**Background**

A supplier of robot axes and handling units to a large manufacturer needs an AC servo motor of 750 W. The manufacturer reopens prices every year, so the supplier wants a middle-priced motor whose cost can keep falling. It buys 50,000 a year. Some of its axes use keyed 16 mm hubs, others plain 19 mm clamp hubs; one motor has to serve both.

**Goals**

- 2.39 N m lasting at 3000 rpm, 8.5 N m for 3 s, and a top speed of 6000 rpm.
- Absolute position within one turn, to 17 bits, sent as serial data.
- 10,000 hours of bearing life at 3000 rpm, with 340 N across the shaft 26 mm in front of the mounting face and 200 N along it, either way.

**Constraints**

- Mounting: 80 mm square flange, 70 h7 pilot 3 mm high, four M6 screws on a 90 mm circle, fitted from behind.
- Shaft: tip 40 mm from the mounting face, 16 h6 over the outer 35 mm, with a keyway for a 5 x 5 x 25 key and an M5 thread in its end.
- At most 120 mm behind the mounting face, 60 mm from the axis at the cable outlets, and 2.9 kg.
- Air at 40 C; the machine's plate sheds heat at 0.8 K/W.
- IP67, except at the shaft opening and the plugs on the leads.
- The existing amplifier is of the 200 V class and gives 30 A. It guards against overload and brakes the motor. It supplies 5 V to the position sensor.
- The maker builds small electric motors. Its stamping dies free one piece a stroke, and its line fits parts mainly from one direction.

# The design

**What the ratings ask**

2.39 N m at 314 rad/s is 750 W. The peak is 3.6 times the lasting torque, so the iron must carry the peak and the copper must shed the lasting loss. The worst bearing case is 340 N across the shaft, 26 mm in front of the face, together with 200 N of thrust. The 80 mm square and the M6 heads on the 90 mm circle fix the section. The housing gets notched corners, which clear a 10 mm head by about 0.2 mm at the body's rear and 0.8 mm at the flange.

**Short coil ends to stay under 120 mm**

I choose twelve slots and ten poles, with one coil on each tooth. The coil ends stand only 5 mm beyond the core. A distributed winding, with coils crossing several teeth, has to lead its end turns past each other. That makes the motor longer, and at 107.3 mm behind the face only 12.7 mm are left.

The core is 76 mm across and 50 mm long, with a 48 mm bore. It comes in two parts. An inner star has its teeth tied by 0.5 mm bridges, and a yoke ring is pressed over it. Each bobbin is wound on its own, with free access for the machine, and then slides onto its tooth from outside. A one-piece core would have to be wound through narrow slot mouths in the bore.

**Turns, flux and current**

Each coil has 30 turns of 0.8 mm wire, and four in series give 120 turns a phase. I estimate 0.53 N m/A with warm magnets. That needs a pole flux of 0.53 / (2.12 x 5 x 120 x 0.933) = 0.45 mWb, or 0.59 T averaged over a pole. Without current, a tooth of 6.5 x 50 mm then sees at most 1.4 T.

The rating takes about 4.6 A. The peak should take 17 A once saturation is counted, well inside the amplifier's 30 A.

The rotor carries ten N48SH magnets on a ten-sided core of 0.5 mm sheet. They are bonded, then banded with glass tape. The gap from tape to bore is 0.5 mm. The stator uses 0.35 mm sheet, because its flux alternates at 250 Hz at rated speed.

**A resin housing, and a way out for the heat**

An aluminium tube with a 3 mm wall round the stator would cut the core to about 74 mm and cost some 5% of the torque. It would also need a bored shrink fit. Instead, a thermoset resin is moulded round the wound core and forms the outside. It also holds the coil board, the power header and the earth post.

Resin conducts poorly, so I specify a mineral-filled polyester grade of 0.9 W/m K (the model still lists bakelite) and bring the metal to the heat. The flange has a 69 mm ring that reaches 5 mm into the body, with paste in the joint. This leaves 1.4 mm of resin over the highest turns of the front coil ends. A flat joint at the body's face would leave 6.4 mm.

The copper loses 3 x 4.6² x 0.54 ohm x 1.4 (hot) = 48 W, and the iron an estimated 17 W. The machine's plate then runs at up to 40 + 65 x 0.8 = 92 C. I estimate the winding at 121 C. A 3 s peak adds about 24 K: 655 W into 216 g of copper.

**Shaft and bearings**

The front bearing is a 6004, held both ways by shoulders and snap rings, with its outer ring bonded. The rear one is a 6201 that slides in the bracket against a 60 N wave washer. Their centres are 70 mm apart. The front bearing takes 340 x (70 + 34.5) / 70 = 508 N, the rear 168 N.

With 260 N of thrust, preload included, the front bearing's equivalent load is 0.56 x 508 + 1.7 x 260 = 726 N. At a rating of 9.4 kN that gives about 12,000 h.

The C45 shaft is weakest in bending at its 15.6 mm relief groove: 340 N x 21 mm / 373 mm³ = 19 MPa. With peak torsion and a notch factor of 3 it is 82 MPa, against some 250 MPa in fatigue.

**One shaft for two hubs**

The shaft has its standard keyway, and the key is packed loose. A slit stainless sleeve brings the 16 mm shaft up to 18.99 mm for the clamp hubs. A clamp screw at 8 kN gives about 0.12 x π x 8000 N x 8 mm = 24 N m, against 8.5. For a keyed hub the user pulls the sleeve off.

**Reading 17 bits**

A resolver would need an exciting supply and a converter beside the processor that answers the amplifier, so I use an optical disc and a detector chip. The disc is 34 mm glass. Its track runs at 14.5 mm radius, where 0.01 mm of eccentricity makes an error of 142 arcseconds, or 14 counts. The disc therefore has 0.3 mm of play on its hub and is centred before the glue cures. The processor also stores a table of errors. A chosen shim under the hub sets the 0.4 mm optical gap.

**Leads, earth and water**

A right-angle metal connector some 25 mm high would reach 65 mm from the axis. Low moulded outlets with glands stay at 54.4 mm. Each lead has a crimped ferrule that takes a pull, and a rubber bush that seals on the jacket and the spigot's face. Inside, both leads plug in. O-rings of 1.5 mm cord in 1.15 mm of depth seal the housing joints with 23% squeeze.

The housing is not metal, so earth needs its own path. It runs from the lead to the coil board, which a spring pin joins to the core. A brass post and a screw carry it to the bracket, and four plated tie screws carry it to the flange.

**How 50,000 a year shapes the pieces**

- The sheets are stamped and interlock in the die. Star, yoke and rotor each have their own die, since a die frees one piece a stroke.
- Flange and bracket are die-cast in A380 and turned at their seats and joint faces. Iron castings would add about 0.4 kg and take the motor to 3.0 kg.
- Cover, outlets and bobbins are moulded in PBT-GF30, the first two with draft and slides.
- Shaft, sleeve, hub and earth post are turned; the shaft's fits are ground.
- Bearings, O-rings, lip seal, magnets, disc, detector and most screws are bought.

**Building and servicing it**

The front bearing goes into the flange, and the rotor is pressed in from behind. The sleeve is already on the shaft, so the shaft's snap ring and the lip seal pass over it. The stator is lowered over the rotor, clocked by a peg, and the bracket follows, clocked by the earth post. Four M4 tie screws clamp the stack. Encoder base, shim, disc and board follow from the same end, as most parts do, which suits the line.

Before the cover goes on, direct current locks the rotor while the encoder stores its zero. The encoder can be replaced if this step is repeated and its table of errors is taken anew. The moulded stator can't be rewound.

**Check against the brief**

- 2.39 N m lasting, in 40 C air on the given plate: to be tested; estimated at 4.6 A and a 121 C winding.
- 8.5 N m for 3 s: to be tested; estimated at 17 A.
- 6000 rpm: to be tested. The motor's own voltage reaches 0.53 x 628 / 3 x 1.73 = 192 V between phases, and more with cold magnets. The amplifier must weaken the field, and little torque is left there. The buyer must say whether it can; otherwise the coils need fewer turns.
- 17 bits, absolute: met by the disc and detector; accuracy to be tested. Serial on 5 V: to be tested; the board's processor and transceiver are planned but not drawn.
- Bearing life of 10,000 h: met for rolling fatigue, about 12,000 h. Grease life at this heat is to be tested.
- Flange, pilot, screws and shaft: met, 80 mm square, 69.98 mm pilot 3 mm high, 90 mm circle, 16 mm over 35 mm, tip at 40 mm, 5 x 25 mm keyway, M5. Both hubs: met, 24 N m against 8.5 clamped; 1063 N / 40 mm² = 27 MPa on the key, of some 100.
- Length behind the face: met, 107.3 mm of 120. Outlet height: met, 54.4 mm of 60. Mass: met, 2.6 kg of 2.9.
- IP67: to be tested.
- Price, and how far it can fall: not costed; quotes are needed.

Four weak spots stay open. The winding has no temperature sensor and relies on the amplifier's overload model; the buyer has to confirm it, or a thermistor goes in. The flange's earth depends on the tie screws staying tight, so they have serrated spring washers; the resin's creep must be worked out against their 0.4 mm of spring. Rearward thrust above the 60 N preload takes up the front bearing's end play and eats into the optical gap; the play at 200 N must be set against the detector's tolerance. The M6 heads pass the rear of the body with little room; if moulding tolerance takes the 0.2 mm, the notches must be deepened.

design.py (build123d, millimetres) builds the pieces and their assembly, and ends with product, the parts list, where each made piece names the folder of its shop programs. Its other words: bodies: what moves as one, the first standing still; joins: how the copies of a body hold; joints: a tree, each at 0 in the pose drawn; cables: drawn only; order: each copy with the way it comes from, and how far; show: about six seconds of the product at work; stands: false if it is held, hung or bolted down; mounted: what a wall, door or bench holds; in_place: wound, tied or threaded where it sits; carries: the load of its use; yearly: how many are made in a year; spec: the ratings, loads, sizes and flows of such a product; drives: what moves each axis; tools: tool points with their payload. Part 1 of 2:

FILE: design.py
"""AC servo motor, 750 W, 200 V class, 80 mm frame: twelve slots, ten poles, resin-moulded stator, optical absolute encoder."""

import functools
import math

from build123d import *


# ---- Stations along the axis, from the mounting face rearward
SHAFT_TIP, SHAFT_SHOULDER = -40, -5
PILOT_H, FLANGE_T = 3, 8
BODY_Z, BODY_L = 8.5, 73
BRACKET_Z, BRACKET_T = BODY_Z + BODY_L, 7
COVER_Z, COVER_PLATE, COVER_H = BRACKET_Z + BRACKET_T, 6.3, 18.8
CORE_MID = BODY_Z + BODY_L / 2

# ---- Outline of the housing
FRAME, FRAME_R, FRAME_EDGE = 80, 6.2, 0.4  # 108 across corners
BODY_HALF, NOTCH_DEPTH, LUG_R, NOTCH_R = 39.9, 13.5, 4, 6  # the notch clears an M6 socket head
BODY_DRAFT, CAST_DRAFT, CORE_DRAFT, MOULD_DRAFT = 0.5, 1.5, 3, 1
STOCK = 0.4  # on cast and moulded faces that are machined

PILOT_D, BOLT_CIRCLE, BOLT_HOLE = 70, 90, 6.6
POCKET_IN, POCKET_OUT, POCKET_FLOOR, RIB_W = 25, 32.5, 10.5, 9.5
HEAT_RING_D, HEAT_RING_L, HEAT_RING_PLAY, PASTE_GAP = 69, 5, 0.08, 0.05  # the flange's register reaches up to the coil ends and takes their heat through a film of paste
HEAT_RING_END = BODY_Z + HEAT_RING_L
REGISTER_D, REGISTER_L, REGISTER_PLAY = 49, 3.5, 0.03  # the bracket's register
CLOCK_AT, CLOCK_D, CLOCK_L, CLOCK_PLAY = (-21.5, 35), 3, 2.5, 0.3  # a peg on the body clocks it to the flange
FRONT_BOSS_D, FRONT_BOSS_END, RELIEF_R, RELIEF_Z = 47.4, 17.5, 17.5, 1.8

# ---- Bearings and seals
FRONT_BEARING, FRONT_BEARING_Z = (20, 42, 12, 27), 2.5  # 6004, sealed: bore, outside, width, inner ring
REAR_BEARING, REAR_BEARING_Z = (12, 32, 10, 18.4), 73.5  # 6201, sealed
WAVE_GAP, BOND_PLAY = 1.5, 0.02  # the front outer ring is bonded in its H7 seat
SEAL_D, SEAL_W, SEAL_Z = 26, 4, -2.9  # lip seal 20 x 26 x 4
SHAFT_RING = (19.2, 22.7, 1.2)  # snap ring SW 20: groove, outside, thickness
BORE_RING = (43.2, 38.6, 1.5)  # snap ring SB 42: groove, inside, thickness
RING_PLAY = 0.05
ORING_D, COVER_SEAL_D, ORING_CORD, GROOVE_W, GROOVE_DEPTH = 72, 69, 1.5, 2, 1.15

# ---- Shaft
SHAFT_D = 16
END_THREAD, END_THREAD_L = 5, 12  # M5
# The keyway is empty under the sleeve, and its round end stands out behind it. A key is packed loose, for a keyed 16 mm hub in place of the sleeve.
KEY_W, KEY_L, KEY_FROM_TIP, KEYWAY_DEPTH = 5, 25, 4, 3  # DIN 6885 A
KEY_ANGLE = 142
SLEEVE_D, SLEEVE_L, SLEEVE_Z, SLEEVE_EDGE = 19, 26, -39.2, 0.3  # 19 h6 on the shaft: a reducing bush for a plain 19 H7 clamp hub
SLEEVE_SLIT, SLEEVE_PLAY = 2, 0.01
COLLAR_D, SEAT_D, STEP_D, TAIL_D, TAIL_Z, SHAFT_END = 26, 24, 16, 8, 85, 94
TAIL_THREAD, TAIL_THREAD_L, TAIL_PLAY = 3, 7, 0.01  # the tail is ground to g5
CENTRES = (6.4, 3.8)  # 60 degree mouths of both end holes
RELIEF_W, RELIEF_DEPTH = 1, 0.2  # at the shaft's shoulders and the pilot's root
JOURNAL_PRESS, KEY_PRESS, SLEEVE_PRESS, KNURL_PRESS, CORE_PRESS = 0.01, 0.02, 0.05, 0.09, 0.05  # journals k5, keyway P9, slit sleeve, rotor core, star in yoke

# ---- Magnetic circuit
SLOTS, POLES, SHEET, SHEETS = 12, 10, 0.5, 100
CORE_L = SHEET * SHEETS
CORE_Z = CORE_MID - CORE_L / 2
STATOR_SHEET, STATOR_SHEETS = 0.35, 143  # thinner than the rotor's, for low iron loss at 250 Hz
STACK_L = STATOR_SHEET * STATOR_SHEETS
STACK_Z = CORE_MID - STACK_L / 2
CORE_D, BORE_D, BRIDGE, BRIDGE_W = 76, 48, 0.5, 1.5
BRIDGE_FLAT, SLOT_RESIN = BORE_D / 2 + BRIDGE, (1.4, BRIDGE_W)
TOOTH_W, TOOTH_SEAT, YOKE_FLAT, TOOTH_END, TOOTH_PLAY = 6.5, 25.3, 34, 34.5, 0.02
PEG_H, STAR_PEG, YOKE_PEG, ROTOR_PEG = 0.2, (2, 30, 6), (1.2, 36.2, 6), (2, 16, 5)  # half-sheared interlocks: diameter, radius, count
ROTOR_FLAT, MAGNET_W, MAGNET_T, MAGNET_EDGE, BAND_T = 19.7, 12, 3.6, 1.4, 0.2
PLATE_D, PLATE_T, PLATE_HOLE = 46, 1.5, 3
CORE_PIN_R, CORE_PIN_ANGLE, CORE_PIN_D, CORE_PIN_L, CORE_PIN_PRESS = 39.2, 67, 1.5, 16, 0.04  # a spring pin in an ear of the yoke earths the core
EAR_W, EAR_R, CORE_PIN_TAB, CORE_PIN_HOLE = 3.8, 0.5, 4.4, 1.9

# ---- Bobbin and winding; x is radial, z axial from the middle of the core
BOBBIN_WALL, BOBBIN_PLAY = 0.8, 0.1
BOBBIN_FILLET = BOBBIN_WALL / 2  # inside corners: the tooth's square edges clear it, and the end turns of the first layer nest in it
BOBBIN_R = BOBBIN_FILLET + BOBBIN_WALL
TUNNEL_END, CHEEK_END, BOARD_SEAT = 25.35, 30.3, 31.3  # the rear cheeks hold the board 1.2 off the coil ends
BARREL_END = TUNNEL_END + BOBBIN_WALL
INNER_CHEEK, OUTER_CHEEK = 6.6, 8.1
BLOCK_OUT, BLOCK_HALF, BLOCK_TOP = 36.9, 4, 28.2
PIN_W, PIN_L, PIN_X, PIN_Y, PIN_Z, PIN_SEAT = 0.8, 8, 35.2, 2.5, 25.8, 1.04  # the square pin's corners bite into its round seat
WIRE, WIRE_PITCH, LEAD_R = 0.8, 0.875, 1.2  # IEC 60317 grade 2: bare, and over the enamel
TURNS, LAYER_PITCH = (8, 7, 8, 5, 2), WIRE_PITCH * math.sin(math.radians(60))  # 30 turns, each layer in the grooves of the last; 0.7 between the wires of neighbours
SEPARATOR_T, SEPARATOR_L, SEPARATOR_OUT, SEPARATOR_R = 0.25, 55, 34.8, 1  # in the six slots where two phases meet
SEPARATOR_IN = BRIDGE_FLAT + SLOT_RESIN[0]
COIL_BUILD = WIRE_PITCH + (len(TURNS) - 1) * LAYER_PITCH
COIL_BOARD_Z, COIL_BOARD_T, COIL_BOARD_IN, COIL_BOARD_OUT, PIN_HOLE = CORE_MID + BOARD_SEAT, 1.6, 25.6, 37.3, 1.3
COIL_END = BARREL_END + COIL_BUILD
POTTING_FRONT, POTTING_REAR, POTTING_RIDGE = 35, 37.5, (27.5, 32.5)  # radii of the front and rear coil ends; resin between the cheeks
POTTING_WEDGE, POTTING_LINK = ((0.7, 28), (3, CHEEK_END)), (3, 29.4)  # (half width, z) of the resin between two coil ends, and over their leads
POST_R, POST_ANGLE, POST_D, POST_SPIGOT, POST_HOLE = 29.2, 105, 6, 4.5, 4.6
POST_DOWEL, POST_PLAY, POST_THREAD_L, POST_DRILL_L = 2.3, 0.2, 5.1, 5.9  # its rear spigot clocks the bracket; the thread is blind, so no resin gets in

# ---- Tie screws and cover screws, each set a pinwheel
TIE_AT, TIE_D, TIE_SEAT, TIE_HEAD_D, TIE_HEAD_H, TIE_RECESS_R = (-35.4, 21.5), 4, 3.4, 7, 2.8, 4.6
TIE_HOLE, TIE_L, TIE_THREAD_L, TIE_SOCKET = 4.3, 83, 12, (3, 2)
TIE_WASHER = (7, 3.92, 0.5)  # outside, bore, thickness; captive behind the thread
COVER_SCREW_AT = (-22.5, 35.4)
M3_CLEAR, M2_CLEAR = 3.4, 2.2

# ---- Rear bracket, from its front face
WEB_T, BRACKET_RIB, REAR_BOSS_D, REAR_BOSS_L, SHAFT_HOLE = 2.5, 2.2, 38, 8.5, 20
SPIGOT_D, SPIGOT_IN, SPIGOT_L, ENCODER_SEAT_D = 71.7, 66, 4.3, 57
BASE_SCREW_R, BASE_SCREW_ANGLES, BOSS_D = 21.5, (0, 180), 6.5

# ---- Encoder
BASE_D, BASE_FLOOR, BASE_WALL, BASE_H, BASE_PILOT, BASE_PLAY = 54, 2, 1.6, 9.7, 1.5, 0.25
BASE_RIBS, BASE_RIB_R, BASE_PRESS = 6, 0.5, 0.08  # crush ribs centre the pilot in the bracket
BOARD_PEG_R, BOARD_PEG_ANGLES, BOARD_PEG_D, BOARD_PEG_HOLE = 24.3, (90, 300), 1.5, 1.55  # two pegs put the detector over its track
BOARD_SCREW_R, BOARD_SCREW_ANGLES, BOARD_SCREW_HOLE, BOARD_SCREW_PILOT = 23.5, (20, 140, 245), 2.4, 1.95
ENCODER_BOARD_Z, ENCODER_BOARD_T, BOARD_WINDOW = COVER_Z + BASE_H, 1.2, 8
DETECTOR, RETICLE, OPTICAL_GAP = (5, 0.9), (3.6, 0.3), 0.4  # (width, height); the gap from reticle to disc is set to 0.4 by the hub's shim
DISC_D, DISC_BORE, DISC_T, DISC_PLAY, DISC_EDGE = 34, 12, 1, 0.3, 0.25  # the play lets the track be centred, and the warm hub grow inside the glass
DISC_Z = ENCODER_BOARD_Z - DETECTOR[1] - RETICLE[1] - OPTICAL_GAP - DISC_T
HUB_Z, HUB_SHANK_D, HUB_FLANGE_D, HUB_FLANGE_T = 89, 11.4, 20, 1
HUB_RECESS_D, HUB_RECESS_L = 6.5, 1.9  # DIN 974 for M3: the screw's head turns below the board, out of reach of the lead's service loop
SHIM = (6, 3.1, 0.5)  # outside, bore, mean thickness
TRACK_R, EMITTER_Z, EMITTER_LEAD_R, EMITTER_PITCH, EMITTER_HOLE = 14.5, 2.4, 20.5, 2.54, 0.8
EMITTER_CAN, EMITTER_RIM, EMITTER_H, EMITTER_TUBE = 4.7, (5.4, 0.3), 4.2, (7.8, 5.4)  # TO-46; rim and tube: diameter, height
SOCKET_Y, SOCKET_MOUTH, PLUG_GRIP = 9, 3.5, 2

# ---- Cover
COVER_HALF, DOME_D, DOME_R = 39.7, 66, 1.5
COVER_WALL, COVER_BORE, COVER_BORE_L = 2, 72, 4.6
COVER_MOUTH, COVER_LEAD_IN = 73.2, 20  # for the O-ring: diameter, degrees
LUG_WALL, LUG_HOLLOWS = 1.7, [(-19.3, -11.5), (11.5, 24)]

# ---- Outlets: x runs rearward from the front of the foot, z up from its underside
LEAD_HEIGHT, FOOT_T, ROOF_T = 47.4, 2.5, 1.8
CAP_X, CAP_Y, CAP_Z, CAP_W, CAP_TOP = -16, 42, 62.5, 20, 54.4
CAP_L = BRACKET_Z - CAP_Z
CAP_TOWER, CAP_ROOM, CAP_CHAMFER = (14.5, 16.6), (3, 13.1, 13.6), 3.8
CAP_COLLAR = (12.6, 0.6)  # behind the nut: diameter, length
CAP_SCREWS = [(x, y) for x in (2.9, 16.6) for y in (-7.6, 7.6)]
OUTLET_X, OUTLET_Y, OUTLET_Z, OUTLET_L, OUTLET_W, OUTLET_TOP = 14.3, 41.5, 93.8, 10, 24, 53.6
OUTLET_TOWER, OUTLET_ROOM, OUTLET_TOP_R = (9.6, 13), (2, 8, 9.6), 2.5
OUTLET_FLUTE = (2.2, 2, 0.5)  # down each side: place, radius, depth
OUTLET_SCREWS = [(7, -9), (3, 9)]
CHIMNEY, DECK_T = (4, 7.6), 4.2
PLINTH_H, PLINTH_PLAY, GASKET_W, GASKET_T, REBATE_W, REBATE_DEPTH = 1.5, 0.1, 0.9, 1, 1.35, 0.8
INSERT_D, INSERT_L = 3, 3
GLAND_THREAD, GLAND_PITCH, GLAND_BORE, GLAND_ENTRY, GLAND_RUN_OUT = 10, 1, 6.6, 4.5, 1.5  # M10 x 1
NUT_D, NUT_L, NUT_RIBBED, NUT_RIBS, NUT_AF = 13.2, 9.7, 6.7, 32, 11.7
NUT_LIP, NUT_ROOM, NUT_MOUTH = 1.3, 9, 1.1
POWER_NUT_GAP, ENCODER_NUT_GAP = 1.5, 0.5
BUSH_D, POWER_BUSH_L, ENCODER_BUSH_L = 8.9, 4.9, 4.8  # squeezed to 3.9, they seal on the spigot's face and close a tenth on their leads
FERRULE_RIM, FERRULE_WALL, FERRULE_L, FERRULE_PLAY = (7.2, 0.3), 0.2, 3, 0.2  # crimped on each jacket; its rim, sunk in the spigot's face behind the bush, takes a pull
POWER_LEAD, ENCODER_LEAD = 6, 5
HEADER_LEG_Y, HEADER_PITCH, HEADER_PIN_D, HEADER_PIN_Z, HEADER_HOLE = 37.3, 3.3, 1.5, -3, 1.7
HEADER_W, HEADER_T, HEADER_NECK, TAB_W, TAB_TOP = 13, 4.5, (12, 2.6), 13.4, 38.9
SOCKET_X, SOCKET_T, SOCKET_W, SOCKET_H = 8.2, 4.7, 13.2, 9  # the power socket nests in the cap, whose roof pushes it home
NEST_RIB, NEST_PRESS, CONTACT_PRESS = (1.2, 5.9), 0.04, 0.01  # two ribs hold it against the rear wall: width, distance from the middle

LABEL_L, LABEL_W, LABEL_T, LABEL_R, LABEL_Z, LABEL_Y = 33, 15, 0.1, 2, 44.5, -3

RESIN = "PBT-GF30 V0"
MIN = (Align.CENTER, Align.CENTER, Align.MIN)
CUT = Mode.SUBTRACT


def tan(degrees):
    return math.tan(math.radians(degrees))


def polar(r, degrees):
    return r * math.cos(math.radians(degrees)), r * math.sin(math.radians(degrees))


def pinwheel(x, y):
    return [(x, y), (-y, x), (-x, -y), (y, -x)]


def level(z):
    return Plane.XY.offset(z)


def deck(x, y, z):
    """The plane of an outlet's foot, on top of the housing."""
    return Plane((x, y, z), x_dir=(0, 0, 1), z_dir=(0, 1, 0))


def section(points, plane=Plane.XZ):
    """A closed outline on a plane; a third number rounds that corner."""
    with BuildSketch(plane) as s:
        with BuildLine():
            Polyline(*[p[:2] for p in points], close=True)
        make_face()
        for p in points:
            if len(p) > 2:
                fillet(s.vertices().sort_by_distance((*p[:2], 0))[0], p[2])
    return s.sketch


def drafted(sketch, way, angle):
    """A sketch extruded along way, its sides leaning in by angle."""
    way = Vector(way)
    with BuildPart() as p:
        for face in sketch.faces():
            with BuildPart() as prism:
                extrude(face, amount=way.length, dir=way.normalized())
                draft([f for f in prism.faces() if abs(f.normal_at().dot(way.normalized())) < 0.5], Plane(face.center(), z_dir=way), angle)
    return p.part


def housing_outline(half, z):
    """The square with notched corners that body, bracket and cover share."""
    less = BODY_HALF - half
    wall = half - NOTCH_DEPTH
    corner = [(half, wall, LUG_R - less), (wall, wall, NOTCH_R + less), (wall, half, LUG_R - less)]
    return section([(*pinwheel(x, y)[k], r) for k in range(4) for x, y, r in corner], level(z))


def room_corners(room, grow, corner=0):
    """The mouth of an outlet, which its plinth, gasket and rebate follow."""
    front, back, half = room[0] - grow, room[1] + grow, room[2] / 2 + grow
    r, c = 1 + grow, corner + 0.6 * grow
    nose = [(front + c, half, r), (front, half - c, r), (front, c - half, r), (front + c, -half, r)] if corner else [(front, half, r), (front, -half, r)]
    return [(back, -half, r), (back, half, r), *nose]


def room_outline(room, grow, plane, corner=0):
    return section(room_corners(room, grow, corner), plane)


BODY_FRONT_HALF = BODY_HALF - BODY_L * tan(BODY_DRAFT)
TIES, COVER_SCREWS = pinwheel(*TIE_AT), pinwheel(*COVER_SCREW_AT)
BOLTS = pinwheel(*polar(BOLT_CIRCLE / 2, 45))
POST_AT = polar(POST_R, POST_ANGLE)
BASE_SCREWS = [polar(BASE_SCREW_R, a) for a in BASE_SCREW_ANGLES]
BOARD_SCREWS = [polar(BOARD_SCREW_R, a) for a in BOARD_SCREW_ANGLES]
TEETH = [Rot(0, 0, k * 360 / SLOTS) for k in range(SLOTS)]
PINS = [tooth * Pos(PIN_X, side * PIN_Y) for tooth in TEETH for side in (1, -1)]  # start and finish of each coil
HEADER_LEGS = [(CAP_X + k * HEADER_PITCH, HEADER_LEG_Y) for k in (-1.5, -0.5, 0.5, 1.5)]
CORE_PIN_AT = polar(CORE_PIN_R, CORE_PIN_ANGLE)
BOARD_PEGS = [polar(BOARD_PEG_R, a) for a in BOARD_PEG_ANGLES]
PHASE_SLOTS = [(2 * k + 1.5) * 360 / SLOTS for k in range(SLOTS // 2)]
EMITTER_LEADS = [(k * EMITTER_PITCH / 2, -EMITTER_LEAD_R) for k in (-1, 1)]


# ================================================================ Housing


@functools.cache
def flange_casting():
    front, back, boss_end = -PILOT_H - STOCK, BODY_Z + STOCK, FRONT_BOSS_END + STOCK
    ring_end = HEAT_RING_END + STOCK
    register, seat, seal = HEAT_RING_D / 2 + STOCK, FRONT_BEARING[1] / 2 - STOCK, SEAL_D / 2 - STOCK
    with BuildPart() as p:
        with BuildSketch(level(FRAME_EDGE)) as plate:
            RectangleRounded(FRAME, FRAME, FRAME_R)
        extrude(amount=FLANGE_T - FRAME_EDGE, taper=CAST_DRAFT)
        add(drafted(plate.sketch, (0, 0, -FRAME_EDGE - STOCK), 45))
        add(drafted(housing_outline(BODY_FRONT_HALF, FLANGE_T), (0, 0, back - FLANGE_T), CAST_DRAFT))
        with Locations((0, 0, front)):
            Cone(PILOT_D / 2 + STOCK - 0.1, PILOT_D / 2 + STOCK, PILOT_H, align=MIN)
        with BuildSketch(level(back)):
            Circle(register)
        extrude(amount=HEAT_RING_L, taper=2)
        with BuildSketch(level(ring_end)):
            Circle(FRONT_BOSS_D / 2 + STOCK)
        extrude(amount=boss_end - ring_end, taper=2)
        roots = p.edges().filter_by(GeomType.CIRCLE).filter_by(lambda e: e.is_closed and any(abs(e.center().Z - z) < 0.01 for z in (-STOCK, back, ring_end)))
        fillet(roots, 0.6)
        # Cored bore for seal and bearing
        revolve(section([(0, front), (seal, front), (seal - 0.5, RELIEF_Z), (RELIEF_R, RELIEF_Z, 0.8), (RELIEF_R + 0.3, FRONT_BEARING_Z + STOCK),
                         (seat - 0.5, FRONT_BEARING_Z + STOCK, 0.8), (seat + 0.1, boss_end), (0, boss_end)]), Axis.Z, mode=CUT)
        # Four pockets between the pilot's rim and the bearing boss
        with BuildSketch(level(front)) as pockets:
            Circle(POCKET_OUT)
            Circle(POCKET_IN, mode=CUT)
            Rectangle(FRAME, RIB_W, rotation=45, mode=CUT)
            Rectangle(FRAME, RIB_W, rotation=-45, mode=CUT)
            fillet(pockets.vertices(), 1.6)
        extrude(amount=POCKET_FLOOR - front, taper=CORE_DRAFT, mode=CUT)
        fillet(p.edges().filter_by_position(Axis.Z, POCKET_FLOOR - 0.01, POCKET_FLOOR + 0.01), 0.6)
        # The ribs are cored from behind
        with BuildSketch(level(ring_end), mode=Mode.PRIVATE) as hollows:
            with PolarLocations((POCKET_IN + POCKET_OUT) / 2 + 0.4, 4, 45):
                RectangleRounded(6.5, 5, 2)
        add(drafted(hollows.sketch, (0, 0, -ring_end), CORE_DRAFT), mode=CUT)
        fillet(p.edges().filter_by_position(Axis.Z, -0.01, 0.01).filter_by(lambda e: e.length < 6), 0.8)
        with Locations(*[(x, y, -STOCK) for x, y in BOLTS]):
            Cone(BOLT_HOLE / 2 - 0.7, BOLT_HOLE / 2 - 0.2, FLANGE_T + STOCK, align=MIN, mode=CUT)
        with BuildSketch(level(back)):
            with Locations(CLOCK_AT):
                Circle((CLOCK_D + CLOCK_PLAY) / 2)
        extrude(amount=-CLOCK_L - 2 * STOCK, taper=CORE_DRAFT, mode=CUT)
    return p.part


# Turned contours as (radius, z)
PILOT_R = PILOT_D / 2 - 0.01
FLANGE_PILOT = [(PILOT_R - 0.4, -PILOT_H), (PILOT_R, -PILOT_H + 0.4), (PILOT_R, -RELIEF_W), (PILOT_R - RELIEF_DEPTH, -RELIEF_W / 2), (PILOT_R - RELIEF_DEPTH, 0)]
FLANGE_SEAL_BORE = [(SEAL_D / 2 + 0.3, -PILOT_H), (SEAL_D / 2, -PILOT_H + 0.3), (SEAL_D / 2, SEAL_Z + SEAL_W), (SEAL_D / 2 - 0.7, SEAL_Z + SEAL_W), (SEAL_D / 2 - 0.7, FRONT_BEARING_Z)]
REGISTER_R, HEAT_RING_R, FRONT_SEAT_R = (REGISTER_D - REGISTER_PLAY) / 2, (HEAT_RING_D - HEAT_RING_PLAY) / 2, (FRONT_BEARING[1] + BOND_PLAY) / 2
FLANGE_BOSS = [(FRONT_BOSS_D / 2 - 0.4, FRONT_BOSS_END), (FRONT_BOSS_D / 2, FRONT_BOSS_END - 0.4), (FRONT_BOSS_D / 2, HEAT_RING_END),
               (HEAT_RING_R - 0.5, HEAT_RING_END), (HEAT_RING_R, HEAT_RING_END - 0.8), (HEAT_RING_R, BODY_Z)]
FLANGE_BEARING_BORE = [(FRONT_SEAT_R + 0.4, FRONT_BOSS_END), (FRONT_SEAT_R, FRONT_BOSS_END - 0.4), (FRONT_SEAT_R, FRONT_BEARING_Z), (RELIEF_R - 0.5, FRONT_BEARING_Z)]
BORE_GROOVE_Z = FRONT_BEARING_Z + FRONT_BEARING[2]


def make_flange():
    with BuildPart() as p:
        add(flange_casting())
        revolve(section([(0, -FRAME), (0, FRONT_BEARING_Z), *FLANGE_SEAL_BORE[::-1], *FLANGE_PILOT, (FRAME, 0), (FRAME, -FRAME)]), Axis.Z, mode=CUT)
        revolve(section([(0, FRAME), (0, FLANGE_BEARING_BORE[-1][1]), *FLANGE_BEARING_BORE[::-1], *FLANGE_BOSS, (FRAME, BODY_Z), (FRAME, FRAME)]), Axis.Z, mode=CUT)
        with Locations((0, 0, BORE_GROOVE_Z)):
            Cylinder(BORE_RING[0] / 2, BORE_RING[2] + RING_PLAY, align=MIN, mode=CUT)
        with Locations(Plane.XY.reverse()):
            with Locations(*[(x, -y) for x, y in BOLTS]):
                CounterSinkHole(BOLT_HOLE / 2, BOLT_HOLE / 2 + 0.15, BODY_Z, 90)
            with Locations(*[(x, -y) for x, y in TIES]):
                CounterSinkHole(TIE_D / 2, TIE_D / 2 + 0.15, BODY_Z, 90)
    return p.part


def header_block():
    """The power header's insulator, about the middle of the cap's foot."""
    with BuildPart() as p:
        with Locations((0, HEADER_LEG_Y - 1, 0)):
            Box(HEADER_W, 4.2, HEADER_T, align=(Align.CENTER, Align.MIN, Align.MAX))
        with Locations((0, HEADER_LEG_Y, HEADER_PIN_Z)):
            Box(HEADER_NECK[0], CAP_Y + PLINTH_H - HEADER_LEG_Y, HEADER_NECK[1], align=(Align.CENTER, Align.MIN, Align.CENTER))
    return p.part


def eared_disc(radius, width, root):
    """A disc with an ear round the core's earth pin."""
    with BuildSketch() as s:
        Circle(radius)
        with PolarLocations(CORE_PIN_R - width / 2, 1, CORE_PIN_ANGLE):
            SlotCenterToCenter(width, width)
        fillet([v for v in s.vertices() if abs(math.hypot(v.X, v.Y) - radius) < 0.01 and math.dist((v.X, v.Y), CORE_PIN_AT) < width], root)
    return s.sketch


def coil_board_outline(z):
    with BuildSketch(level(z)) as s:
        add(eared_disc(COIL_BOARD_OUT, CORE_PIN_TAB, 1))
        with Locations((CAP_X, TAB_TOP)):
            RectangleRounded(TAB_W, 12, 1, align=(Align.CENTER, Align.MAX))
        fillet([v for v in s.vertices() if abs(abs(v.X - CAP_X) - TAB_W / 2) < 0.01 and abs(math.hypot(v.X, v.Y) - COIL_BOARD_OUT) < 0.01], 1)
        Circle(COIL_BOARD_IN, mode=CUT)
    return s.sketch


def resin_between_coils():
    """Over one slot: a wedge between the coil ends at each end of the core, and the way to the rear one under the board."""
    (inner, outer), (half, floor) = POTTING_RIDGE, POTTING_LINK
    with BuildPart() as p:
        for way in (1, -1):
            wedge = [(y, way * z) for y, z in POTTING_WEDGE]
            extrude(section(wedge + [(-y, z) for y, z in wedge[::-1]], Plane.YZ.offset(inner + 0.2)), amount=outer - inner - 0.5, dir=(1, 0, 0))
        with Locations((outer - 1, 0, floor)):
            Box(CORE_D / 2 - outer + 1, 2 * half, BOARD_SEAT - floor, align=(Align.MIN, Align.CENTER, Align.MIN))
    return p.part


@functools.cache
def wound_core():
    """The room of all that is moulded in: core, coils, coil board, header, core pin and earth post"""
    # The resin also fills the gaps under 1.2 between wires, bobbins and separators; here these are part of the room
    mid, board = CORE_MID - BODY_Z, COIL_BOARD_Z - BODY_Z
    front, back, top = mid - STACK_L / 2, mid + STACK_L / 2, board + COIL_BOARD_T
    cheeks, coils, (inner, outer) = mid - CHEEK_END, mid - COIL_END, POTTING_RIDGE
    with BuildPart() as p:
        revolve(section([(BORE_D / 2, front), (TOOTH_SEAT, front), (TOOTH_SEAT, cheeks), (inner, cheeks), (inner, coils), (outer, coils), (outer, cheeks), (POTTING_FRONT, cheeks), (POTTING_FRONT, front),
                         (POTTING_FRONT, back), (POTTING_REAR, back), (POTTING_REAR, board), (outer, board), (outer, mid + COIL_END), (inner, mid + COIL_END), (inner, board),
                         (TOOTH_SEAT, board), (TOOTH_SEAT, back), (BORE_D / 2, back)]), Axis.Z)
        with BuildSketch(level(front)):
            add(eared_disc(CORE_D / 2, EAR_W, EAR_R))
            Circle(YOKE_FLAT, mode=CUT)
        extrude(amount=STACK_L)
        with Locations(level(mid)):
            with PolarLocations(0, SLOTS, 180 / SLOTS):
                add(resin_between_coils(), mode=CUT)
        # The resin runs through each slot, between the bridge and the bobbins
        with BuildSketch(level(front)):
            with PolarLocations(0, SLOTS, 180 / SLOTS):
                with Locations((BRIDGE_FLAT, 0)):
                    Rectangle(*SLOT_RESIN, align=(Align.MIN, Align.CENTER))
        extrude(amount=STACK_L, mode=CUT)
        extrude(coil_board_outline(board), amount=COIL_BOARD_T)
        with Locations((CAP_X, 0, board)):
            add(header_block())
            with Locations((0, HEADER_LEG_Y, 0)):
                Box(HEADER_W, 8, HEADER_T, align=(Align.CENTER, Align.MAX, Align.MAX))
        with BuildSketch(level(top)):
            with Locations(*PINS):
                Rectangle(PIN_W, PIN_W)
            with Locations(*HEADER_LEGS):
                Circle(HEADER_PIN_D / 2)
        extrude(amount=mid + PIN_Z + PIN_L - top)
        with Locations((*CORE_PIN_AT, mid + PIN_Z + PIN_L - CORE_PIN_L)):
            Cylinder((CORE_PIN_D + CORE_PIN_PRESS) / 2, CORE_PIN_L, align=MIN)
        with Locations((*POST_AT, top)):
            Cylinder(POST_D / 2, BODY_L - top, align=MIN)
            Cylinder(POST_SPIGOT / 2, BODY_L - top + POST_DOWEL, align=MIN)
    return p.part


CAP_PAD = deck(CAP_X, CAP_Y, CAP_Z - BODY_Z)


@functools.cache
def body_moulding():
    """The resin's outside, before the wound core takes its room."""
    bore, ends = BORE_D / 2, (BODY_L - STACK_L) / 2
    mouth, groove = bore + ends * tan(BODY_DRAFT), ORING_D / 2 + ORING_CORD / 2
    with BuildPart() as p:
        add(drafted(housing_outline(BODY_HALF, BODY_L), (0, 0, -BODY_L), BODY_DRAFT))
        # Pad and plinth for the power cap
        extrude(section([(0, -CAP_W / 2, 1), (CAP_L, -CAP_W / 2), (CAP_L, CAP_W / 2), (0, CAP_W / 2, 1)], CAP_PAD), amount=7, dir=(0, -1, 0))
        add(drafted(room_outline(CAP_ROOM, -PLINTH_PLAY, CAP_PAD, CAP_CHAMFER), (0, PLINTH_H, 0), MOULD_DRAFT))
        with Locations(CAP_PAD):
            with Locations(*CAP_SCREWS):
                Hole(INSERT_D / 2, INSERT_L)
                Hole(1, INSERT_L + 0.6)
        revolve(section([(0, 0), (mouth, 0), (bore, ends), (bore, BODY_L - ends), (mouth, BODY_L), (0, BODY_L)]), Axis.Z, mode=CUT)
        # Cup for the flange's heat ring, and the peg that clocks the flange
        with BuildSketch():
            Circle(HEAT_RING_D / 2 - STOCK / 2)
        extrude(amount=HEAT_RING_L - STOCK, taper=MOULD_DRAFT, mode=CUT)
        with BuildSketch():
            with Locations(CLOCK_AT):
                Circle(CLOCK_D / 2)
        extrude(amount=-CLOCK_L, taper=CORE_DRAFT)
        chamfer(p.edges().group_by(Axis.Z)[0], 0.4)
        # O-ring grooves
        for face, way in ((0, 1), (BODY_L, -1)):
            with BuildSketch(level(face)):
                Circle(groove + GROOVE_W / 2)
                Circle(groove - GROOVE_W / 2, mode=CUT)
            extrude(amount=way * GROOVE_DEPTH, mode=CUT)
    return p.part


# Bored contours as (radius, depth)
CUP_DEPTH = HEAT_RING_L + PASTE_GAP
BODY_CUP = [(HEAT_RING_D / 2 + 0.3, 0), (HEAT_RING_D / 2, 0.3), (HEAT_RING_D / 2, CUP_DEPTH), (BORE_D / 2 + 0.3, CUP_DEPTH), (BORE_D / 2, CUP_DEPTH + 0.3)]
BODY_REGISTER = [(REGISTER_D / 2 + 0.4, 0), (REGISTER_D / 2, 0.4), (REGISTER_D / 2, REGISTER_L + 0.2), (BORE_D / 2, REGISTER_L + 0.7)]
BODY_ENDS = [(BODY_CUP, 0, 1), (BODY_REGISTER, BODY_L, -1)]


def make_stator_body():
    with BuildPart() as p:
        add(body_moulding())
        add(wound_core(), mode=CUT)
        for contour, face, way in BODY_ENDS:
            revolve(section([(r, face + way * depth) for r, depth in [(0, 0), *contour, (0, contour[-1][1])]]), Axis.Z, mode=CUT)
        with Locations(*[(x, y, BODY_L) for x, y in TIES]):
            Hole(TIE_HOLE / 2, BODY_L)
    return p.part


WAVE_SEAT = REAR_BEARING_Z + REAR_BEARING[2] + WAVE_GAP - BRACKET_Z


@functools.cache
def bracket_casting():
    front, back, top = -STOCK, BRACKET_T + STOCK, BRACKET_T + SPIGOT_L + STOCK
    boss, seat, register = REAR_BOSS_D / 2, REAR_BEARING[1] / 2 - STOCK, REGISTER_D / 2 + STOCK
    with BuildPart() as p:
        add(drafted(housing_outline(BODY_HALF, front), (0, 0, back - front), CAST_DRAFT))
        with BuildSketch(level(back)):
            Circle(SPIGOT_D / 2 + STOCK)
        extrude(amount=SPIGOT_L, taper=2)
        revolve(section([(0, top), (SPIGOT_IN / 2 + 0.6, top), (SPIGOT_IN / 2 + 0.4, back), (0, back)]), Axis.Z, mode=CUT)
        # Six pockets behind the web, which leave ribs and two bosses for the encoder
        with BuildSketch(level(back), mode=Mode.PRIVATE) as pockets:
            Circle(SPIGOT_IN / 2)
            Circle(boss, mode=CUT)
            with PolarLocations(0, 3):
                Rectangle(FRAME, BRACKET_RIB, mode=CUT)
            with Locations(*BASE_SCREWS):
                Circle(BOSS_D / 2, mode=CUT)
            fillet(pockets.vertices(), 1.2)
        add(drafted(pockets.sketch, (0, 0, WEB_T - back), CORE_DRAFT), mode=CUT)
        fillet(p.edges().filter_by_position(Axis.Z, WEB_T - 0.01, WEB_T + 0.01), 0.6)
        # Bearing boss and register ring
        revolve(section([(0, front), (register, front), (register - 0.15, -REGISTER_L), (register - 2.7, -REGISTER_L), (register - 3, front - 0.2, 0.8), (boss + 0.3, front - 0.2, 0.8),
                         (boss, -REAR_BOSS_L - STOCK), (0, -REAR_BOSS_L - STOCK)]), Axis.Z)
        with Locations(*[(*polar(BASE_SCREW_R - 0.6, a), -REGISTER_L) for a in BASE_SCREW_ANGLES]):
            Cone(BOSS_D / 2 - 0.2, BOSS_D / 2, REGISTER_L, align=MIN)
        revolve(section([(0, -REAR_BOSS_L - STOCK), (seat + 0.1, -REAR_BOSS_L - STOCK), (seat - 0.5, WAVE_SEAT - STOCK, 0.8), (SHAFT_HOLE / 2 - STOCK, WAVE_SEAT - STOCK), (SHAFT_HOLE / 2 - STOCK - 0.3, back), (0, back)]), Axis.Z, mode=CUT)
        # Recesses for the heads of the tie screws
        with BuildSketch(level(back), mode=Mode.PRIVATE) as recesses:
            with PolarLocations(0, 4):
                with Locations((TIE_AT[0] + TIE_RECESS_R, TIE_AT[1] - TIE_RECESS_R)):
                    RectangleRounded(16, 16, TIE_RECESS_R, align=(Align.MAX, Align.MIN))
        add(drafted(recesses.sketch, (0, 0, TIE_SEAT - back), CORE_DRAFT), mode=CUT)
    return p.part


BRACKET_SPIGOT = [(SPIGOT_D / 2 - 0.3, BRACKET_T + SPIGOT_L), (SPIGOT_D / 2, BRACKET_T + SPIGOT_L - 0.4), (SPIGOT_D / 2, BRACKET_T)]
BRACKET_REGISTER = [(REGISTER_R - 0.4, -REGISTER_L), (REGISTER_R, -REGISTER_L + 0.4), (REGISTER_R, 0)]
BRACKET_BORE = [(REAR_BEARING[1] / 2 + 0.5, -REAR_BOSS_L), (REAR_BEARING[1] / 2, -REAR_BOSS_L + 0.5), (REAR_BEARING[1] / 2, WAVE_SEAT), (SHAFT_HOLE / 2, WAVE_SEAT), (SHAFT_HOLE / 2, BRACKET_T)]
SPIGOT_GROOVE_Z, SPIGOT_GROOVE_D = BRACKET_T + 1.3, COVER_BORE - 2 * GROOVE_DEPTH
BASE_THREAD_L, BASE_DRILL_L = 6.8, 8


def make_rear_bracket():
    inside = ENCODER_SEAT_D / 2
    with BuildPart() as p:
        add(bracket_casting())
        revolve(section([(0, FRAME), (0, BRACKET_T), (inside, BRACKET_T), (inside, BRACKET_T + SPIGOT_L), *BRACKET_SPIGOT, (FRAME, BRACKET_T), (FRAME, FRAME)]), Axis.Z, mode=CUT)
        revolve(section([(0, -FRAME), (0, BRACKET_T), *BRACKET_BORE[::-1], (REAR_BOSS_D / 2 + 0.5, -REAR_BOSS_L), (REAR_BOSS_D / 2 + 0.5, -REGISTER_L), *BRACKET_REGISTER, (FRAME, 0), (FRAME, -FRAME)]), Axis.Z, mode=CUT)
        with BuildSketch(level(SPIGOT_GROOVE_Z)):
            Circle(SPIGOT_D / 2 + 1)
            Circle(SPIGOT_GROOVE_D / 2, mode=CUT)
        extrude(amount=GROOVE_W, mode=CUT)
        with Locations(level(BRACKET_T)):
            with Locations(*TIES):
                Hole(TIE_HOLE / 2, BRACKET_T)
            with Locations(*COVER_SCREWS):
                Hole(3 / 2, BRACKET_T)
            with Locations(POST_AT):
                Hole((POST_SPIGOT + POST_PLAY) / 2, BRACKET_T)
            with Locations(*BASE_SCREWS):
                Hole(3 / 2, BASE_THREAD_L)
                Hole(2.5 / 2, BASE_DRILL_L)
    return p.part


TIE_SHANK = TIE_D - 0.65 * 0.7  # the blank of a rolled M4


def make_tie_screw():
    with BuildPart() as p:
        revolve(section([(0, -TIE_L), (TIE_D / 2 - 0.5, -TIE_L), (TIE_D / 2, 0.5 - TIE_L), (TIE_D / 2, TIE_THREAD_L - TIE_L), (TIE_SHANK / 2, TIE_THREAD_L - TIE_L), (TIE_SHANK / 2, 0, 0.2),
                         (TIE_HEAD_D / 2, 0, 0.2), (TIE_HEAD_D / 2, TIE_HEAD_H, 0.6), (0, TIE_HEAD_H)]), Axis.Z)
        with BuildSketch(level(TIE_HEAD_H)):
            RegularPolygon(TIE_SOCKET[0] / 2, 6, major_radius=False)
        extrude(amount=-TIE_SOCKET[1], mode=CUT)
    return p.part


def make_tie_washer():
    return ring(*TIE_WASHER)  # a serrated cone, pressed flat


OUTLET_PAD = deck(OUTLET_X, OUTLET_Y, OUTLET_Z - COVER_Z)


def cover_room():
    """The inside of the cover: a bore on the bracket's spigot, then the dome."""
    bore, dome, roof = COVER_BORE / 2, DOME_D / 2 - COVER_WALL, COVER_H - COVER_WALL
    lead_in = (COVER_MOUTH / 2 - bore - 0.02) / tan(COVER_LEAD_IN)
    with BuildPart() as p:
        revolve(section([(0, 0), (COVER_MOUTH / 2, 0), (bore + 0.02, lead_in), (bore - 0.02, COVER_BORE_L), (dome, COVER_BORE_L, 1), (dome - 0.4, roof, 1), (0, roof)]), Axis.Z)
    return p.part


@functools.cache
def make_encoder_cover():
    with BuildPart() as p:
        add(drafted(housing_outline(COVER_HALF, 0), (0, 0, COVER_PLATE), MOULD_DRAFT))
        with BuildSketch(level(COVER_PLATE)):
            Circle(DOME_D / 2)
        extrude(amount=COVER_H - COVER_PLATE, taper=2)
        fillet(p.edges().group_by(Axis.Z)[-1], DOME_R)
        # Chimney and deck for the encoder outlet
        with BuildSketch(level(COVER_PLATE - 0.5)):
            with Locations((OUTLET_X, OUTLET_Y - 1)):
                Rectangle(CHIMNEY[1] + 2 * COVER_WALL, 18, align=(Align.CENTER, Align.MAX))
        extrude(amount=OUTLET_Z - COVER_Z + OUTLET_L - COVER_PLATE - 0.5, taper=MOULD_DRAFT)
        add(drafted(outlet_foot(OUTLET_PAD), (0, -DECK_T, 0), -MOULD_DRAFT))
        add(drafted(room_outline(OUTLET_ROOM, -PLINTH_PLAY, OUTLET_PAD), (0, PLINTH_H, 0), MOULD_DRAFT))
        add(cover_room(), mode=CUT)
        add(chimney(), mode=CUT)
        with Locations(OUTLET_PAD):
            with Locations(*OUTLET_SCREWS):
                Hole(INSERT_D / 2, INSERT_L)
                Hole(M2_CLEAR / 2, DECK_T)
        # The lugs are cored from below
        with BuildSketch(mode=Mode.PRIVATE) as hollows:
            for start, end in LUG_HOLLOWS:
                with PolarLocations(0, 4):
                    with Locations((start, COVER_HALF - LUG_WALL)):
                        Rectangle(end - start, COVER_HALF / 3, align=(Align.MIN, Align.MAX))
            Circle(COVER_BORE / 2 + LUG_WALL, mode=CUT)
            fillet(hollows.vertices(), 0.7)
        add(drafted(hollows.sketch, (0, 0, COVER_BORE_L), MOULD_DRAFT), mode=CUT)
        with BuildSketch():
            with Locations(*COVER_SCREWS):
                Circle(M3_CLEAR / 2 + 0.05)
        extrude(amount=COVER_PLATE, taper=0.5, mode=CUT)
    return p.part


def chimney():
    with BuildSketch(OUTLET_PAD.offset(PLINTH_H)) as s:
        with Locations((OUTLET_L / 2, 0)):
            RectangleRounded(*CHIMNEY, 0.8)
    return drafted(s.sketch, (0, -20, 0), 0.5)


def make_label():
    with BuildPart() as p:  # left blank
        with BuildSketch():
            RectangleRounded(LABEL_L, LABEL_W, LABEL_R)
        extrude(amount=LABEL_T)
    return p.part


# ================================================================ Outlets


def outlet_foot(plane):
    return section([(x, y, 2) for x, y in ((0, -OUTLET_W / 2), (OUTLET_L, -OUTLET_W / 2), (OUTLET_L, OUTLET_W / 2), (0, OUTLET_W / 2))], plane)


def gland_spigot(foot_y, gap):
    # M10 x 1, cut after moulding
    tip = -gap - GLAND_ENTRY
    with BuildPart() as p:
        revolve(section([(tip, 0), (tip, GLAND_THREAD / 2 - 0.5), (tip + 0.5, GLAND_THREAD / 2), (1, GLAND_THREAD / 2), (1, 0)], Plane.XZ.shift_origin((0, 0, LEAD_HEIGHT - foot_y))), Axis((0, 0, LEAD_HEIGHT - foot_y), (1, 0, 0)))
    return p.part


def gland_bore(foot_y, gap, room):
    tip, (rim_d, rim_t) = Plane.YZ.offset(-gap - GLAND_ENTRY), FERRULE_RIM
    with BuildPart() as p:
        with BuildSketch(tip):
            with Locations((0, LEAD_HEIGHT - foot_y)):
                Circle(GLAND_BORE / 2)
        extrude(amount=gap + GLAND_ENTRY + room[0] + 1.2, taper=0.5)
        # The ferrule's rim lies flush in this recess, and the bush seals on the face round it
        with BuildSketch(tip):
            with Locations((0, LEAD_HEIGHT - foot_y)):
                Circle((rim_d + FERRULE_PLAY) / 2)
        extrude(amount=rim_t, taper=MOULD_DRAFT)
    return p.part


def outlet_room(room, height, corner=0):
    """The hollow of an outlet, with the rebate for its gasket"""
    with BuildPart() as p:
        add(drafted(room_outline(room, 0, Plane.XY, corner), (0, 0, height - ROOF_T), MOULD_DRAFT))
        fillet(p.edges().group_by(Axis.Z)[-1], 0.6)
        extrude(room_outline(room, REBATE_W - PLINTH_PLAY, Plane.XY, corner), amount=REBATE_DEPTH, dir=(0, 0, 1))
    return p.part


@functools.cache
def make_power_cap():
    height, (length, width), (screw_x, screw_y) = CAP_TOP - CAP_Y, CAP_TOWER, CAP_SCREWS[1]
    with BuildPart() as p:
        # The tower's corners stand clear of the screws
        half = [(0, screw_y - 0.6, 0.7), (screw_x - 0.6, screw_y - 2.3, 1.5), (screw_x + 2.3, screw_y - 2.3, 1.9), (screw_x + 2.3, width / 2, 0.8), (length - 0.4, width / 2, 0.8), (length, screw_y - 2, 1)]
        add(drafted(section(half + [(x, -y, *r) for x, y, *r in half[::-1]], Plane.XY), (0, 0, height), MOULD_DRAFT))
        fillet(p.edges().group_by(Axis.Z)[-1], 0.4)
        with BuildSketch():
            RectangleRounded(CAP_L, CAP_W, 1, align=(Align.MIN, Align.CENTER))
        extrude(amount=FOOT_T, taper=MOULD_DRAFT)
        add(gland_spigot(CAP_Y, POWER_NUT_GAP))
        with BuildSketch(Plane.YZ.offset(-CAP_COLLAR[1])):
            with Locations((0, LEAD_HEIGHT - CAP_Y)):
                Circle(CAP_COLLAR[0] / 2)
            Rectangle(CAP_W, height, align=(Align.CENTER, Align.MAX), mode=CUT)
        extrude(amount=CAP_COLLAR[1] + 0.5)
        add(outlet_room(CAP_ROOM, height, CAP_CHAMFER), mode=CUT)
        # Ribs of the socket's nest
        rib_w, rib_y = NEST_RIB
        with BuildSketch(level(height - ROOF_T), mode=Mode.PRIVATE) as ribs:
            with Locations((SOCKET_X + NEST_PRESS, rib_y)):
                Rectangle(rib_w, width / 2 - rib_y - 1, align=(Align.MAX, Align.MIN))
            mirror(about=Plane.XZ)
        add(drafted(ribs.sketch, (0, 0, PLINTH_H + 0.3 + ROOF_T - height), 0.5))
        add(gland_bore(CAP_Y, POWER_NUT_GAP, CAP_ROOM), mode=CUT)
        with Locations((length - 4.2, 0, height)):
            Box(2.2, 4.6, 0.6, mode=CUT)  # gate recess
        with Locations(*[(x, y, FOOT_T) for x, y in CAP_SCREWS]):
            Hole(M2_CLEAR / 2, FOOT_T)
    return p.part


@functools.cache
def make_encoder_outlet():
    height, (length, width) = OUTLET_TOP - OUTLET_Y, OUTLET_TOWER
    with BuildPart() as p:
        with BuildSketch():
            Rectangle(length, width, align=(Align.MIN, Align.CENTER))
        extrude(amount=height, taper=MOULD_DRAFT)
        fillet(p.edges().group_by(Axis.Z)[-1].filter_by(Axis.X), OUTLET_TOP_R)
        fillet(p.faces().sort_by(Axis.X)[-1].edges().filter_by(lambda e: e.center().Z > 1), 0.7)
        x, radius, depth = OUTLET_FLUTE
        with BuildSketch():
            with Locations(*[(x, side * (width / 2 + radius - depth)) for side in (1, -1)]):
                Circle(radius)
        extrude(amount=height, taper=-MOULD_DRAFT, mode=CUT)
        with Locations((length - 4, 0, height)):
            Box(2, 3.6, 0.6, mode=CUT)  # gate recess
        add(drafted(outlet_foot(Plane.XY), (0, 0, FOOT_T), MOULD_DRAFT))
        add(gland_spigot(OUTLET_Y, ENCODER_NUT_GAP))
        add(outlet_room(OUTLET_ROOM, height), mode=CUT)
        add(gland_bore(OUTLET_Y, ENCODER_NUT_GAP, OUTLET_ROOM), mode=CUT)
        with Locations(*[(x, y, FOOT_T) for x, y in OUTLET_SCREWS]):
            Hole(M2_CLEAR / 2, FOOT_T)
    return p.part


def gasket(room, corner=0):
    with BuildPart() as p:
        extrude(room_outline(room, GASKET_W - PLINTH_PLAY, Plane.XY, corner), amount=GASKET_T, dir=(0, 0, 1))
        extrude(room_outline(room, -PLINTH_PLAY, Plane.XY, corner), amount=GASKET_T, dir=(0, 0, 1), mode=CUT)
    return p.part


def make_cap_gasket():
    return gasket(CAP_ROOM, CAP_CHAMFER)


def make_outlet_gasket():
    return gasket(OUTLET_ROOM)


NUT_THREAD_L = GLAND_ENTRY + GLAND_RUN_OUT


@functools.cache
def nut_moulding():
    with BuildPart() as p:
        with BuildSketch():
            Circle(NUT_D / 2)
            with PolarLocations(NUT_D / 2, NUT_RIBS):
                Rectangle(0.5, 0.5, rotation=45, mode=CUT)
        extrude(amount=NUT_RIBBED, taper=0.5)
        with BuildSketch(level(NUT_RIBBED)):
            RegularPolygon(NUT_AF / 2, 6, major_radius=False)
            Circle(NUT_D / 2 - 0.45, mode=Mode.INTERSECT)
        extrude(amount=NUT_L - NUT_RIBBED, taper=MOULD_DRAFT)
        revolve(section([(0, 0), (GLAND_THREAD / 2 + 0.15, 0), (GLAND_THREAD / 2 + 0.1, NUT_MOUTH), (NUT_ROOM / 2 + 0.03, NUT_MOUTH + 0.4), (NUT_ROOM / 2 - 0.05, NUT_L - NUT_LIP, 0.3),
                         (GLAND_BORE / 2, NUT_L - NUT_LIP), (GLAND_BORE / 2, NUT_L - 0.4), (GLAND_BORE / 2 + 0.4, NUT_L), (0, NUT_L)]), Axis.Z, mode=CUT)
    return p.part


def make_gland_nut():
    with BuildPart() as p:
        add(nut_moulding())
        Cylinder(GLAND_THREAD / 2, NUT_THREAD_L, align=MIN, mode=CUT)  # tapped after moulding
    return p.part


def ring(outside, inside, height):
    with BuildPart() as p:
        Cylinder(outside / 2, height, align=MIN)
        Cylinder(inside / 2, height, align=MIN, mode=CUT)
    return p.part


def make_power_bush():
    return ring(BUSH_D, POWER_LEAD, POWER_BUSH_L)

def make_encoder_bush():
    return ring(BUSH_D, ENCODER_LEAD, ENCODER_BUSH_L)


def ferrule(lead):
    """Its rim stands on z = 0; its barrel is crimped on the jacket"""
    bore, barrel, (rim_d, rim_t) = lead / 2, lead / 2 + FERRULE_WALL, FERRULE_RIM
    with BuildPart() as p:
        revolve(section([(bore, -FERRULE_L), (barrel, -FERRULE_L), (barrel, 0), (rim_d / 2, 0), (rim_d / 2, rim_t), (bore, rim_t)]), Axis.Z)
    return p.part


def make_power_ferrule():
    return ferrule(POWER_LEAD)


def make_encoder_ferrule():
    return ferrule(ENCODER_LEAD)


# ================================================================ Stator


def lamination(outline, thickness, pegs):
    """One sheet, with pegs above and pits below that lock it to its neighbours."""
    # The die presses each peg 0.01 tight into the next pit; here they are size on size
    # A motor maker's die takes rotor, star and yoke from one strip; here each has its own, as a die frees one piece a stroke
    d, r, count = pegs
    with BuildPart() as p:
        extrude(outline, amount=thickness, dir=(0, 0, 1))
        with PolarLocations(r, count):
            Cylinder(d / 2, thickness + PEG_H, align=MIN)
            Cylinder(d / 2, PEG_H, align=MIN, mode=CUT)
    return p.part


def around(half, count):
    """A closed outline from the corners of half a pitch, mirrored about x and repeated."""
    pitch = [(x, -y, *r) for x, y, *r in half[::-1]] + half
    out = []
    for k in range(count):
        c, s = polar(1, k * 360 / count)
        out += [(x * c - y * s, x * s + y * c, *r) for x, y, *r in pitch]
    return out


STAR_OUTLINE = around([(TOOTH_END + CORE_PRESS / 2, TOOTH_W / 2), (TOOTH_SEAT, TOOTH_W / 2), (TOOTH_SEAT, TOOTH_W / 2 + 0.8), polar(math.hypot(BRIDGE_FLAT, BRIDGE_W / 2), 180 / SLOTS - math.degrees(math.atan2(BRIDGE_W / 2, BRIDGE_FLAT)))], SLOTS)
YOKE_OUTLINE = around([(TOOTH_END, TOOTH_W / 2 + TOOTH_PLAY), (YOKE_FLAT, TOOTH_W / 2 + TOOTH_PLAY), (YOKE_FLAT, OUTER_CHEEK + BOBBIN_PLAY)], SLOTS)
ROTOR_OUTLINE = around([(ROTOR_FLAT, MAGNET_W / 2 + 0.05), (ROTOR_FLAT + 0.5, MAGNET_W / 2 + 0.05)], POLES)  # a rib between each two magnets


def make_star_lamination():
    with BuildSketch() as s:
        add(section(STAR_OUTLINE, Plane.XY))
        Circle(BORE_D / 2, mode=CUT)
    return lamination(s.sketch, STATOR_SHEET, STAR_PEG)


def make_yoke_lamination():
    with BuildSketch() as s:
        add(eared_disc(CORE_D / 2, EAR_W, EAR_R))
        add(section(YOKE_OUTLINE, Plane.XY), mode=CUT)
        with Locations(CORE_PIN_AT):
            Circle(CORE_PIN_D / 2, mode=CUT)
    return lamination(s.sketch, STATOR_SHEET, YOKE_PEG)


def make_phase_separator():
    with BuildPart() as p:
        with BuildSketch():
            RectangleRounded(SEPARATOR_L, SEPARATOR_OUT - SEPARATOR_IN, SEPARATOR_R)
        extrude(amount=SEPARATOR_T)
    return p.part


BARREL_HALF = TOOTH_W / 2 + BOBBIN_PLAY + BOBBIN_WALL
BOBBIN_OUT = YOKE_FLAT - BOBBIN_PLAY


@functools.cache
def make_bobbin():
    with BuildPart() as p:
        with BuildSketch(Plane.YZ.offset(TOOTH_SEAT)):
            RectangleRounded(2 * BARREL_HALF, 2 * BARREL_END, BOBBIN_R)
        extrude(amount=BOBBIN_OUT - TOOTH_SEAT)
        for x, half in ((TOOTH_SEAT, INNER_CHEEK), (BOBBIN_OUT - BOBBIN_WALL, OUTER_CHEEK)):
            with BuildSketch(Plane.YZ.offset(x)):
                with Locations((0, BOARD_SEAT)):
                    RectangleRounded(2 * half, CHEEK_END + BOARD_SEAT, 2, align=(Align.CENTER, Align.MAX))
            extrude(amount=BOBBIN_WALL)
        fillet([edge for cheek in p.faces().filter_by(Axis.X).sort_by(Axis.X)[1:-1] for edge in cheek.inner_wires().edges()], BOBBIN_FILLET)
        # The outer cheek is cut away at its rear corners, where the wire leaves
        with BuildSketch(Plane.YZ.offset(BOBBIN_OUT)):
            with Locations((BLOCK_HALF, TUNNEL_END)):
                Rectangle(OUTER_CHEEK, OUTER_CHEEK, align=(Align.MIN, Align.MIN))
            mirror(about=Plane.YZ)
            RectangleRounded(2 * BARREL_HALF, 2 * BARREL_END, BOBBIN_R, mode=CUT)
        extrude(amount=-BOBBIN_WALL - BOBBIN_FILLET, mode=CUT)
        fillet(p.edges().filter_by(Axis.X).group_by(Axis.Z)[-1].group_by(Axis.X)[-1], 0.5)
        with Locations((BOBBIN_OUT, 0, TUNNEL_END)):
            Box(BLOCK_OUT - BOBBIN_OUT, 2 * BLOCK_HALF, BLOCK_TOP - TUNNEL_END, align=(Align.MIN, Align.CENTER, Align.MIN))
        fillet(p.edges().filter_by(Axis.Y).sort_by_distance((BOBBIN_OUT, 0, BLOCK_TOP))[0], BOBBIN_FILLET)
        with BuildSketch(Plane.YZ.offset(TOOTH_SEAT)):
            RectangleRounded(TOOTH_W + 2 * BOBBIN_PLAY, 2 * TUNNEL_END, BOBBIN_FILLET)
        extrude(amount=BOBBIN_OUT - TOOTH_SEAT, mode=CUT)
        with BuildSketch(level(PIN_Z)):
            with Locations((PIN_X, PIN_Y), (PIN_X, -PIN_Y)):
                Circle(PIN_SEAT / 2)
        extrude(amount=BLOCK_TOP - PIN_Z, mode=CUT)
    return p.part


def bent_wire(corners, d, r):
    """Round wire along straights, with square bends of radius r between them."""
    corners = [Vector(c) for c in corners]
    with BuildPart() as p:
        with BuildLine():
            at = corners[0]
            for before, corner, after in zip(corners, corners[1:], corners[2:]):
                come, go = (corner - before).normalized(), (after - corner).normalized()
                Line(at, corner - come * r)
                at = TangentArc(corner - come * r, corner + go * r, tangent=come) @ 1
            Line(at, corners[-1])
        with BuildSketch(Plane(corners[0], z_dir=corners[1] - corners[0])):
            Circle(d / 2)
        sweep()
    return p.part


def make_coil():
    # Both ends are laid to their pins; the five layers of wire are one stepped ring
    out, top, low = PIN_X + (PIN_W + WIRE) / 2, BLOCK_TOP + WIRE / 2 + 0.2, BARREL_END - 0.1
    cheek = BOBBIN_OUT - BOBBIN_WALL
    last, start, finish = cheek - 0.5, BARREL_HALF + 0.5, 0.5 - BARREL_HALF - COIL_BUILD
    ends = [[(out, PIN_Y - 0.6, top), (out, start, top), (out, start, low), (last, start, low)],
            [(out, 0.6 - PIN_Y, top), (out, finish, top), (last, finish, top), (last, finish, TUNNEL_END - 1)]]
    with BuildPart() as p:
        for layer in range(2, len(TURNS)):
            depth, width = WIRE_PITCH + layer * LAYER_PITCH, TURNS[layer] * WIRE_PITCH
            with BuildSketch(Plane.YZ.offset(cheek - layer % 2 * WIRE_PITCH / 2 - width)):
                RectangleRounded(2 * (BARREL_HALF + depth), 2 * (BARREL_END + depth), BOBBIN_R + depth)
                RectangleRounded(2 * BARREL_HALF, 2 * BARREL_END, BOBBIN_R, mode=CUT)
            extrude(amount=width)
        fillet([edge for k in (0, -1) for edge in p.faces().sort_by(Axis.X)[k].inner_wires().edges()], WIRE_PITCH / 2)  # the wire's own round
        for corners in ends:
            add(bent_wire(corners, WIRE, LEAD_R))
    return p.part


def make_coil_pin():
    with BuildPart() as p:
        Box(PIN_W, PIN_W, PIN_L, align=MIN)
    return p.part


def make_coil_board():
    with BuildPart() as p:
        extrude(coil_board_outline(0), amount=COIL_BOARD_T)
        with Locations(*PINS):
            Hole(PIN_HOLE / 2)
        with Locations(*HEADER_LEGS):
            Hole(HEADER_HOLE / 2)
        with Locations(POST_AT):
            Hole(POST_HOLE / 2)
        with Locations(CORE_PIN_AT):
            Hole(CORE_PIN_HOLE / 2)
    return p.part


POST_SHOULDER = BRACKET_Z - COIL_BOARD_Z
POST_L = POST_SHOULDER + POST_DOWEL
POST_REAR = [(POST_SPIGOT / 2 - 0.3, POST_L), (POST_SPIGOT / 2, POST_L - 0.4), (POST_SPIGOT / 2, POST_SHOULDER), (POST_D / 2, POST_SHOULDER)]


def make_earth_post():
    # Knurled where the resin grips it; the earth screw clamps the bracket on its shoulder
    with BuildPart() as p:
        revolve(section([(0, 0), (POST_SPIGOT / 2, 0), (POST_SPIGOT / 2, COIL_BOARD_T), (POST_D / 2, COIL_BOARD_T), *POST_REAR[::-1], (0, POST_L)]), Axis.Z)
        with Locations(level(POST_L)):
            Hole(3 / 2, POST_THREAD_L)
            Hole(2.5 / 2, POST_DRILL_L)
    return p.part


# ================================================================ Rotor

SEAT_Z, SEAT_END = CORE_Z - PLATE_T, CORE_Z + CORE_L + PLATE_T
SHAFT_GROOVE_Z = FRONT_BEARING_Z - SHAFT_RING[2] - RING_PLAY
JOURNAL_R, TAIL_JOURNAL_R, SEAT_R = (FRONT_BEARING[0] + JOURNAL_PRESS) / 2, (REAR_BEARING[0] + JOURNAL_PRESS) / 2, (SEAT_D + KNURL_PRESS) / 2
